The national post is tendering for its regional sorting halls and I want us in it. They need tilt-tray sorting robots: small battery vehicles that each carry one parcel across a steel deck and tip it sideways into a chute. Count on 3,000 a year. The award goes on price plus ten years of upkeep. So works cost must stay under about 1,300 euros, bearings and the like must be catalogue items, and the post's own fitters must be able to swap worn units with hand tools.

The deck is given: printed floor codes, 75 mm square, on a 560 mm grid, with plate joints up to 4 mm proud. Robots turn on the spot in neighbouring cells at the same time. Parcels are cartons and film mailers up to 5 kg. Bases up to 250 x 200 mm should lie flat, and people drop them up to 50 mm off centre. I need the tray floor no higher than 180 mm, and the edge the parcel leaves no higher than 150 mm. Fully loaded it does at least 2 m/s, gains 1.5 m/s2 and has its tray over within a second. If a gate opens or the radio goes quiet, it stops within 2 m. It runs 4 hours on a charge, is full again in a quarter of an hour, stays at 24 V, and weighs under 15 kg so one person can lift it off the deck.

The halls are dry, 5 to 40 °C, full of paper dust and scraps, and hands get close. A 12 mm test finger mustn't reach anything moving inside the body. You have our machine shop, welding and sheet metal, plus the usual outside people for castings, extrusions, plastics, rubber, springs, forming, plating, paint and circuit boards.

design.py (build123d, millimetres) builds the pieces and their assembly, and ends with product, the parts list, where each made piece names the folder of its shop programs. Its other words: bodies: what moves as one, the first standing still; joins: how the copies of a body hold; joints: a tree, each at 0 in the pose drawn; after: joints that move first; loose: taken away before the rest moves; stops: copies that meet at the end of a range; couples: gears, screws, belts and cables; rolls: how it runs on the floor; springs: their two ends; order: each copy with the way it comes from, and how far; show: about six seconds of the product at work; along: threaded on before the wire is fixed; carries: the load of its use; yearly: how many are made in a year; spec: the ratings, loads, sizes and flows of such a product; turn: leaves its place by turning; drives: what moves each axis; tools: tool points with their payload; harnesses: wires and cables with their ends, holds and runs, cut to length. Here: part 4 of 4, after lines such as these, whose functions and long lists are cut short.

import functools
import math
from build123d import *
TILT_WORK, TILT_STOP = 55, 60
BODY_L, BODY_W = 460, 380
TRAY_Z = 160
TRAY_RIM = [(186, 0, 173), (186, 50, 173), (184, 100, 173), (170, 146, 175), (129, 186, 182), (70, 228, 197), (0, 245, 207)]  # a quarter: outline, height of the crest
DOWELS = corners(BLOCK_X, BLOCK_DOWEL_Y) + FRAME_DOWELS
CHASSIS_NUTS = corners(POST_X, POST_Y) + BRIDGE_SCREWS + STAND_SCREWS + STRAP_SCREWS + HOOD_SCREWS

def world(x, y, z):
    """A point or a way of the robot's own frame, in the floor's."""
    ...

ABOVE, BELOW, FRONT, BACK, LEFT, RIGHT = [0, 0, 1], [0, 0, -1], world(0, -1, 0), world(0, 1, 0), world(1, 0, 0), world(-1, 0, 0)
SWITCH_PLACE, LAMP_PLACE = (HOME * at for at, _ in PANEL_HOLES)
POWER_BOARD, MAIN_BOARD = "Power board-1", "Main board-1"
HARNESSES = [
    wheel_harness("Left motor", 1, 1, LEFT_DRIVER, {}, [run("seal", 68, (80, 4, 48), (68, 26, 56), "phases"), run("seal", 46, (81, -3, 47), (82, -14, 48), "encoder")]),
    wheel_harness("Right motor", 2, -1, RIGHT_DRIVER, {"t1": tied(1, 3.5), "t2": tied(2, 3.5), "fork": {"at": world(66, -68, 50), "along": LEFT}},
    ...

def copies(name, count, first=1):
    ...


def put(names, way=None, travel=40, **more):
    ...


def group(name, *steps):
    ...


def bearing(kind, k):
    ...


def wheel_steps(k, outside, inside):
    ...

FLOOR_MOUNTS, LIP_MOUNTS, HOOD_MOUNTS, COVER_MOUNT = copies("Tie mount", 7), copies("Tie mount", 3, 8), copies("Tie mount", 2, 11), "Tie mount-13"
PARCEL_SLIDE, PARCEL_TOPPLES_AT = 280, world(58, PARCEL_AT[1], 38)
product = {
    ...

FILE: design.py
    "drives": [
        {"joint": "left wheel", "by": ["Stator core-1", "Rotor-1"], "rated": 1.2, "peak": 3, "speed": 3200},
        {"joint": "right wheel", "by": ["Stator core-2", "Rotor-2"], "rated": 1.2, "peak": 3, "speed": 3200},
        {"joint": "tilt", "by": ["Gear motor-1", "Gear motor shaft-1"], "rated": 14, "peak": 17, "speed": 180},  # rated: the belt's 450 N; peak: the driver's current limit
    ],
    "tools": [{"on": "Tray-1", "at": [0, 0, TRAY_Z], "payload_kg": 5}],
    "carries": [{"on": ["Tray-1"], "newtons": 49}],
    "harnesses": HARNESSES,
    "order": [
        put("Chassis-1"),
        put(copies("Chassis nut", len(CHASSIS_NUTS)) + ["Spring post nut-1"] + copies("Driver standoff", 12), BELOW),
        put(copies("Skirt nut", 6) + copies("Dowel", len(DOWELS)) + FLOOR_MOUNTS, ABOVE),
        put(copies("Cover post", 4) + ["Spring post-1"], ABOVE),
        put(copies("Axle block", 2), ABOVE, 70),
        put(copies("Axle block screw", 4), BELOW),
        *wheel_steps(1, LEFT, RIGHT),
        *wheel_steps(2, RIGHT, LEFT),
        put(copies("Axle cap", 2), ABOVE, 60),
        put(copies("Axle cap screw", 4), ABOVE, 60),
        put(copies("Wheel arch", 2), ABOVE, 90),
        put(copies("Arch screw", 4), ABOVE, 60),

        put("Rocker stand-1", ABOVE, 80),
        put(copies("Stand screw", 2), ABOVE, 80),
        group("sprung castor", put("Castor rocker-1"), put(copies("Castor nut", 4), ABOVE), put("Rocker bush-1", FRONT), put("Rocker bush-2", BACK),
              put("Castor cup-1", BELOW), put(["Castor plate-1", "Castor fork-1", "Castor wheel-1"], BELOW, 60), put(copies("Castor screw", 4), BELOW, 70)),
        put("@sprung castor", ABOVE, 100),
        put("Rocker pin-1", FRONT, 100),
        put(copies("Rocker clip", 2), ABOVE),
        put("Castor spring-1", ABOVE),
        group("bump stop", put("Spring seat-1"), put("Bump stop-1", BELOW)),
        put("@bump stop", ABOVE),
        put("Spring guide-1", ABOVE, 60),
        group("charge port", put("Charge port-1"), put(copies("Charge contact", 2), FRONT), put(copies("Contact screw", 2), FRONT),
              put(copies("Contact sleeve", 2), BACK), put(copies("Contact nut", 2), BACK)),
        group("fixed castor", put("Castor bridge-1"), put(copies("Castor nut", 4, 5), ABOVE), put(copies("Port nut", 2), FRONT, 70),
              put("Castor cup-2", BELOW, 50), put(["Castor plate-2", "Castor fork-2", "Castor wheel-2"], BELOW, 60), put(copies("Castor screw", 4, 5), BELOW, 70)),
        put("@fixed castor", ABOVE, 100),
        put(copies("Bridge screw", 4), ABOVE, 80),
        put("@charge port", BACK),
        put(copies("Port screw", 2), BACK),

        put(copies("Driver board", 3), ABOVE, 80),
        put(copies("Driver screw", 8) + copies("Shield post", 4), ABOVE, 80),
        group("camera", put("Camera hood-1"), put(copies("Hood insert", 4), ABOVE), put("Lamp polariser-1", BELOW, 80), put("Lens polariser-1", BELOW, 80), put("Camera window-1", BELOW),
              put("Light board-1", ABOVE), put(copies("Camera post", 4), ABOVE), put("Camera-1", ABOVE), put(copies("Camera screw", 4), ABOVE), put(HOOD_MOUNTS[0], FRONT), put(HOOD_MOUNTS[1], LEFT)),
        put("@camera", ABOVE, 140),
        put(copies("Hood screw", 2), ABOVE, 140),

        group("front bearing", put("Bearing housing-1"), put(bearing("Tilt", 1), FRONT), put("Bore clip-1", FRONT)),
        group("rear bearing", put("Bearing housing-2"), put(bearing("Tilt", 2), BACK), put("Bore clip-2", BACK)),
        group("gear motor", put("Motor bracket-1"), put(copies("Bracket nut", 2), ABOVE), put(["Gear motor-1", "Gear motor shaft-1"], BACK, 70), put(copies("Motor screw", 4), FRONT, 50),
              put("Motor pulley-1", FRONT), put("Motor pulley screw-1", RIGHT), put("Motor pulley screw-2", ABOVE)),
        # In a nest on the bench: the slack belt is laid round the large pulley, and the motor's pulley slides into its loop
        group("tilt drive", put("Tilt shaft-1"), put(["Pulley key-1", *copies("Arm key", 2)], LEFT), put("Shaft pulley-1", FRONT, 80), put("Shaft pulley screw-1", LEFT),
              put("Shaft pulley screw-2", ABOVE), put("Belt-1", in_place="threaded"), put("@gear motor", BACK),
              put("Arm spacer-1", FRONT), put("Tilt arm-1", FRONT), put("Tilt arm-2", BACK, 120), put(copies("Arm screw", 2), ABOVE, 70)),
        group("tilt module", put("Tilt frame-1"), put(copies("Frame nut", 4), ABOVE, 110),
              put("Tray sensor-1", FRONT), put("Sensor nut-1", FRONT), put("Sensor nut-2", path=[world(0, 12, 0), [0, 0, 40]]), put("@tilt drive", ABOVE, 110),
              put("@front bearing", FRONT), put("@rear bearing", BACK, 100), put(copies("Housing screw", 4), FRONT), put(copies("Housing screw", 4, 5), BACK, 100), put("Circlip-1", FRONT),
              put("Jack nut-1", RIGHT, 80), put("Jack screw-1", RIGHT, 80), put(copies("Bracket washer", 2), BELOW), put(copies("Bracket screw", 2), BELOW),
              put("Stop pin-1", FRONT, 120), put(copies("Stop clip", 2), ABOVE, 70)),
        put("@tilt module", ABOVE, 100),
        put(copies("Frame screw", 4), BELOW),

        put(copies("Battery pad", 2), ABOVE, 140),
        put("Battery-1", ABOVE, 140),
        group("strap", put("Battery strap-1"), put(copies("Strap standoff", 8), BELOW, 90), put(copies("Battery pad", 4, 3), BELOW, 90),
              put(copies("Battery liner", 2), BELOW, 90), put(LIP_MOUNTS, FRONT)),
        put("@strap", ABOVE, 140),
        put(copies("Strap screw", 4), ABOVE, 140),
        group("power board", put(POWER_BOARD), put(copies("Board terminal", 2), ABOVE)),
        put("@power board", ABOVE, 60),
        put(MAIN_BOARD, ABOVE, 60),
        put(copies("Board screw", 8), ABOVE, 60),
        put(copies("Terminal screw", 2), ABOVE, 60),
        put("Debris shield-1", path=[[0, 0, 4], world(250, 0, 0)]),

        put(copies("Shield screw", 4), ABOVE, 30),

        group("skirt", put("Skirt-1"), put(copies("Skirt insert", 4), ABOVE)),
        put("@skirt", BELOW, 100),
        put(copies("Skirt screw", 6), BELOW),
        put("Hub cap-1", LEFT), put("Hub cap screw-1", LEFT),
        put("Hub cap-2", RIGHT), put("Hub cap screw-2", RIGHT),
        group("cover", put("Cover-1"), *(put([f"Rest-{k}", f"Rest stud-{k}"], ABOVE) for k in (1, 2, 3, 4)), put(copies("Rest nut", 4), BELOW, 70),
              put(COVER_MOUNT, BELOW, 70), put(["Switch-1", "Switch rocker-1"], list(Plane(SWITCH_PLACE).z_dir)),
              put("Lamp-1", list(Plane(LAMP_PLACE).z_dir)), put("Lamp nut-1", list(-Plane(LAMP_PLACE).z_dir), 20)),
        put("@cover", ABOVE, 100),
        put(copies("Cover screw", 8), ABOVE, 90),
        group("tray", put("Tray-1"), put(copies("Tray insert", 8), BELOW), put(copies("Tray rail", 2), BELOW), put(copies("Rail screw", 8), BELOW)),
        put("@tray", ABOVE),
        put(copies("Tray sleeve", 4), ABOVE, 80),
        put(copies("Tray screw", 4), ABOVE, 80),
        put("Parcel-1", ABOVE, 60),
    ],
    "show": [
        {"move": {"roll": 560}, "seconds": 2.5},
        {"move": {"tilt": TILT_WORK}, "seconds": 1.5},
        {"move": {"parcel.slide": PARCEL_SLIDE}, "seconds": 0.8},
        {"move": {"tilt": 0, "parcel.turn": 90}, "seconds": 1.2},
    ],
    "spec": {
        "size": [2 * TRAY_RIM[-1][1], BODY_W, None],
        "grams": 12000,
        "volts": 24,
        "run_hours": 4,
    },
}
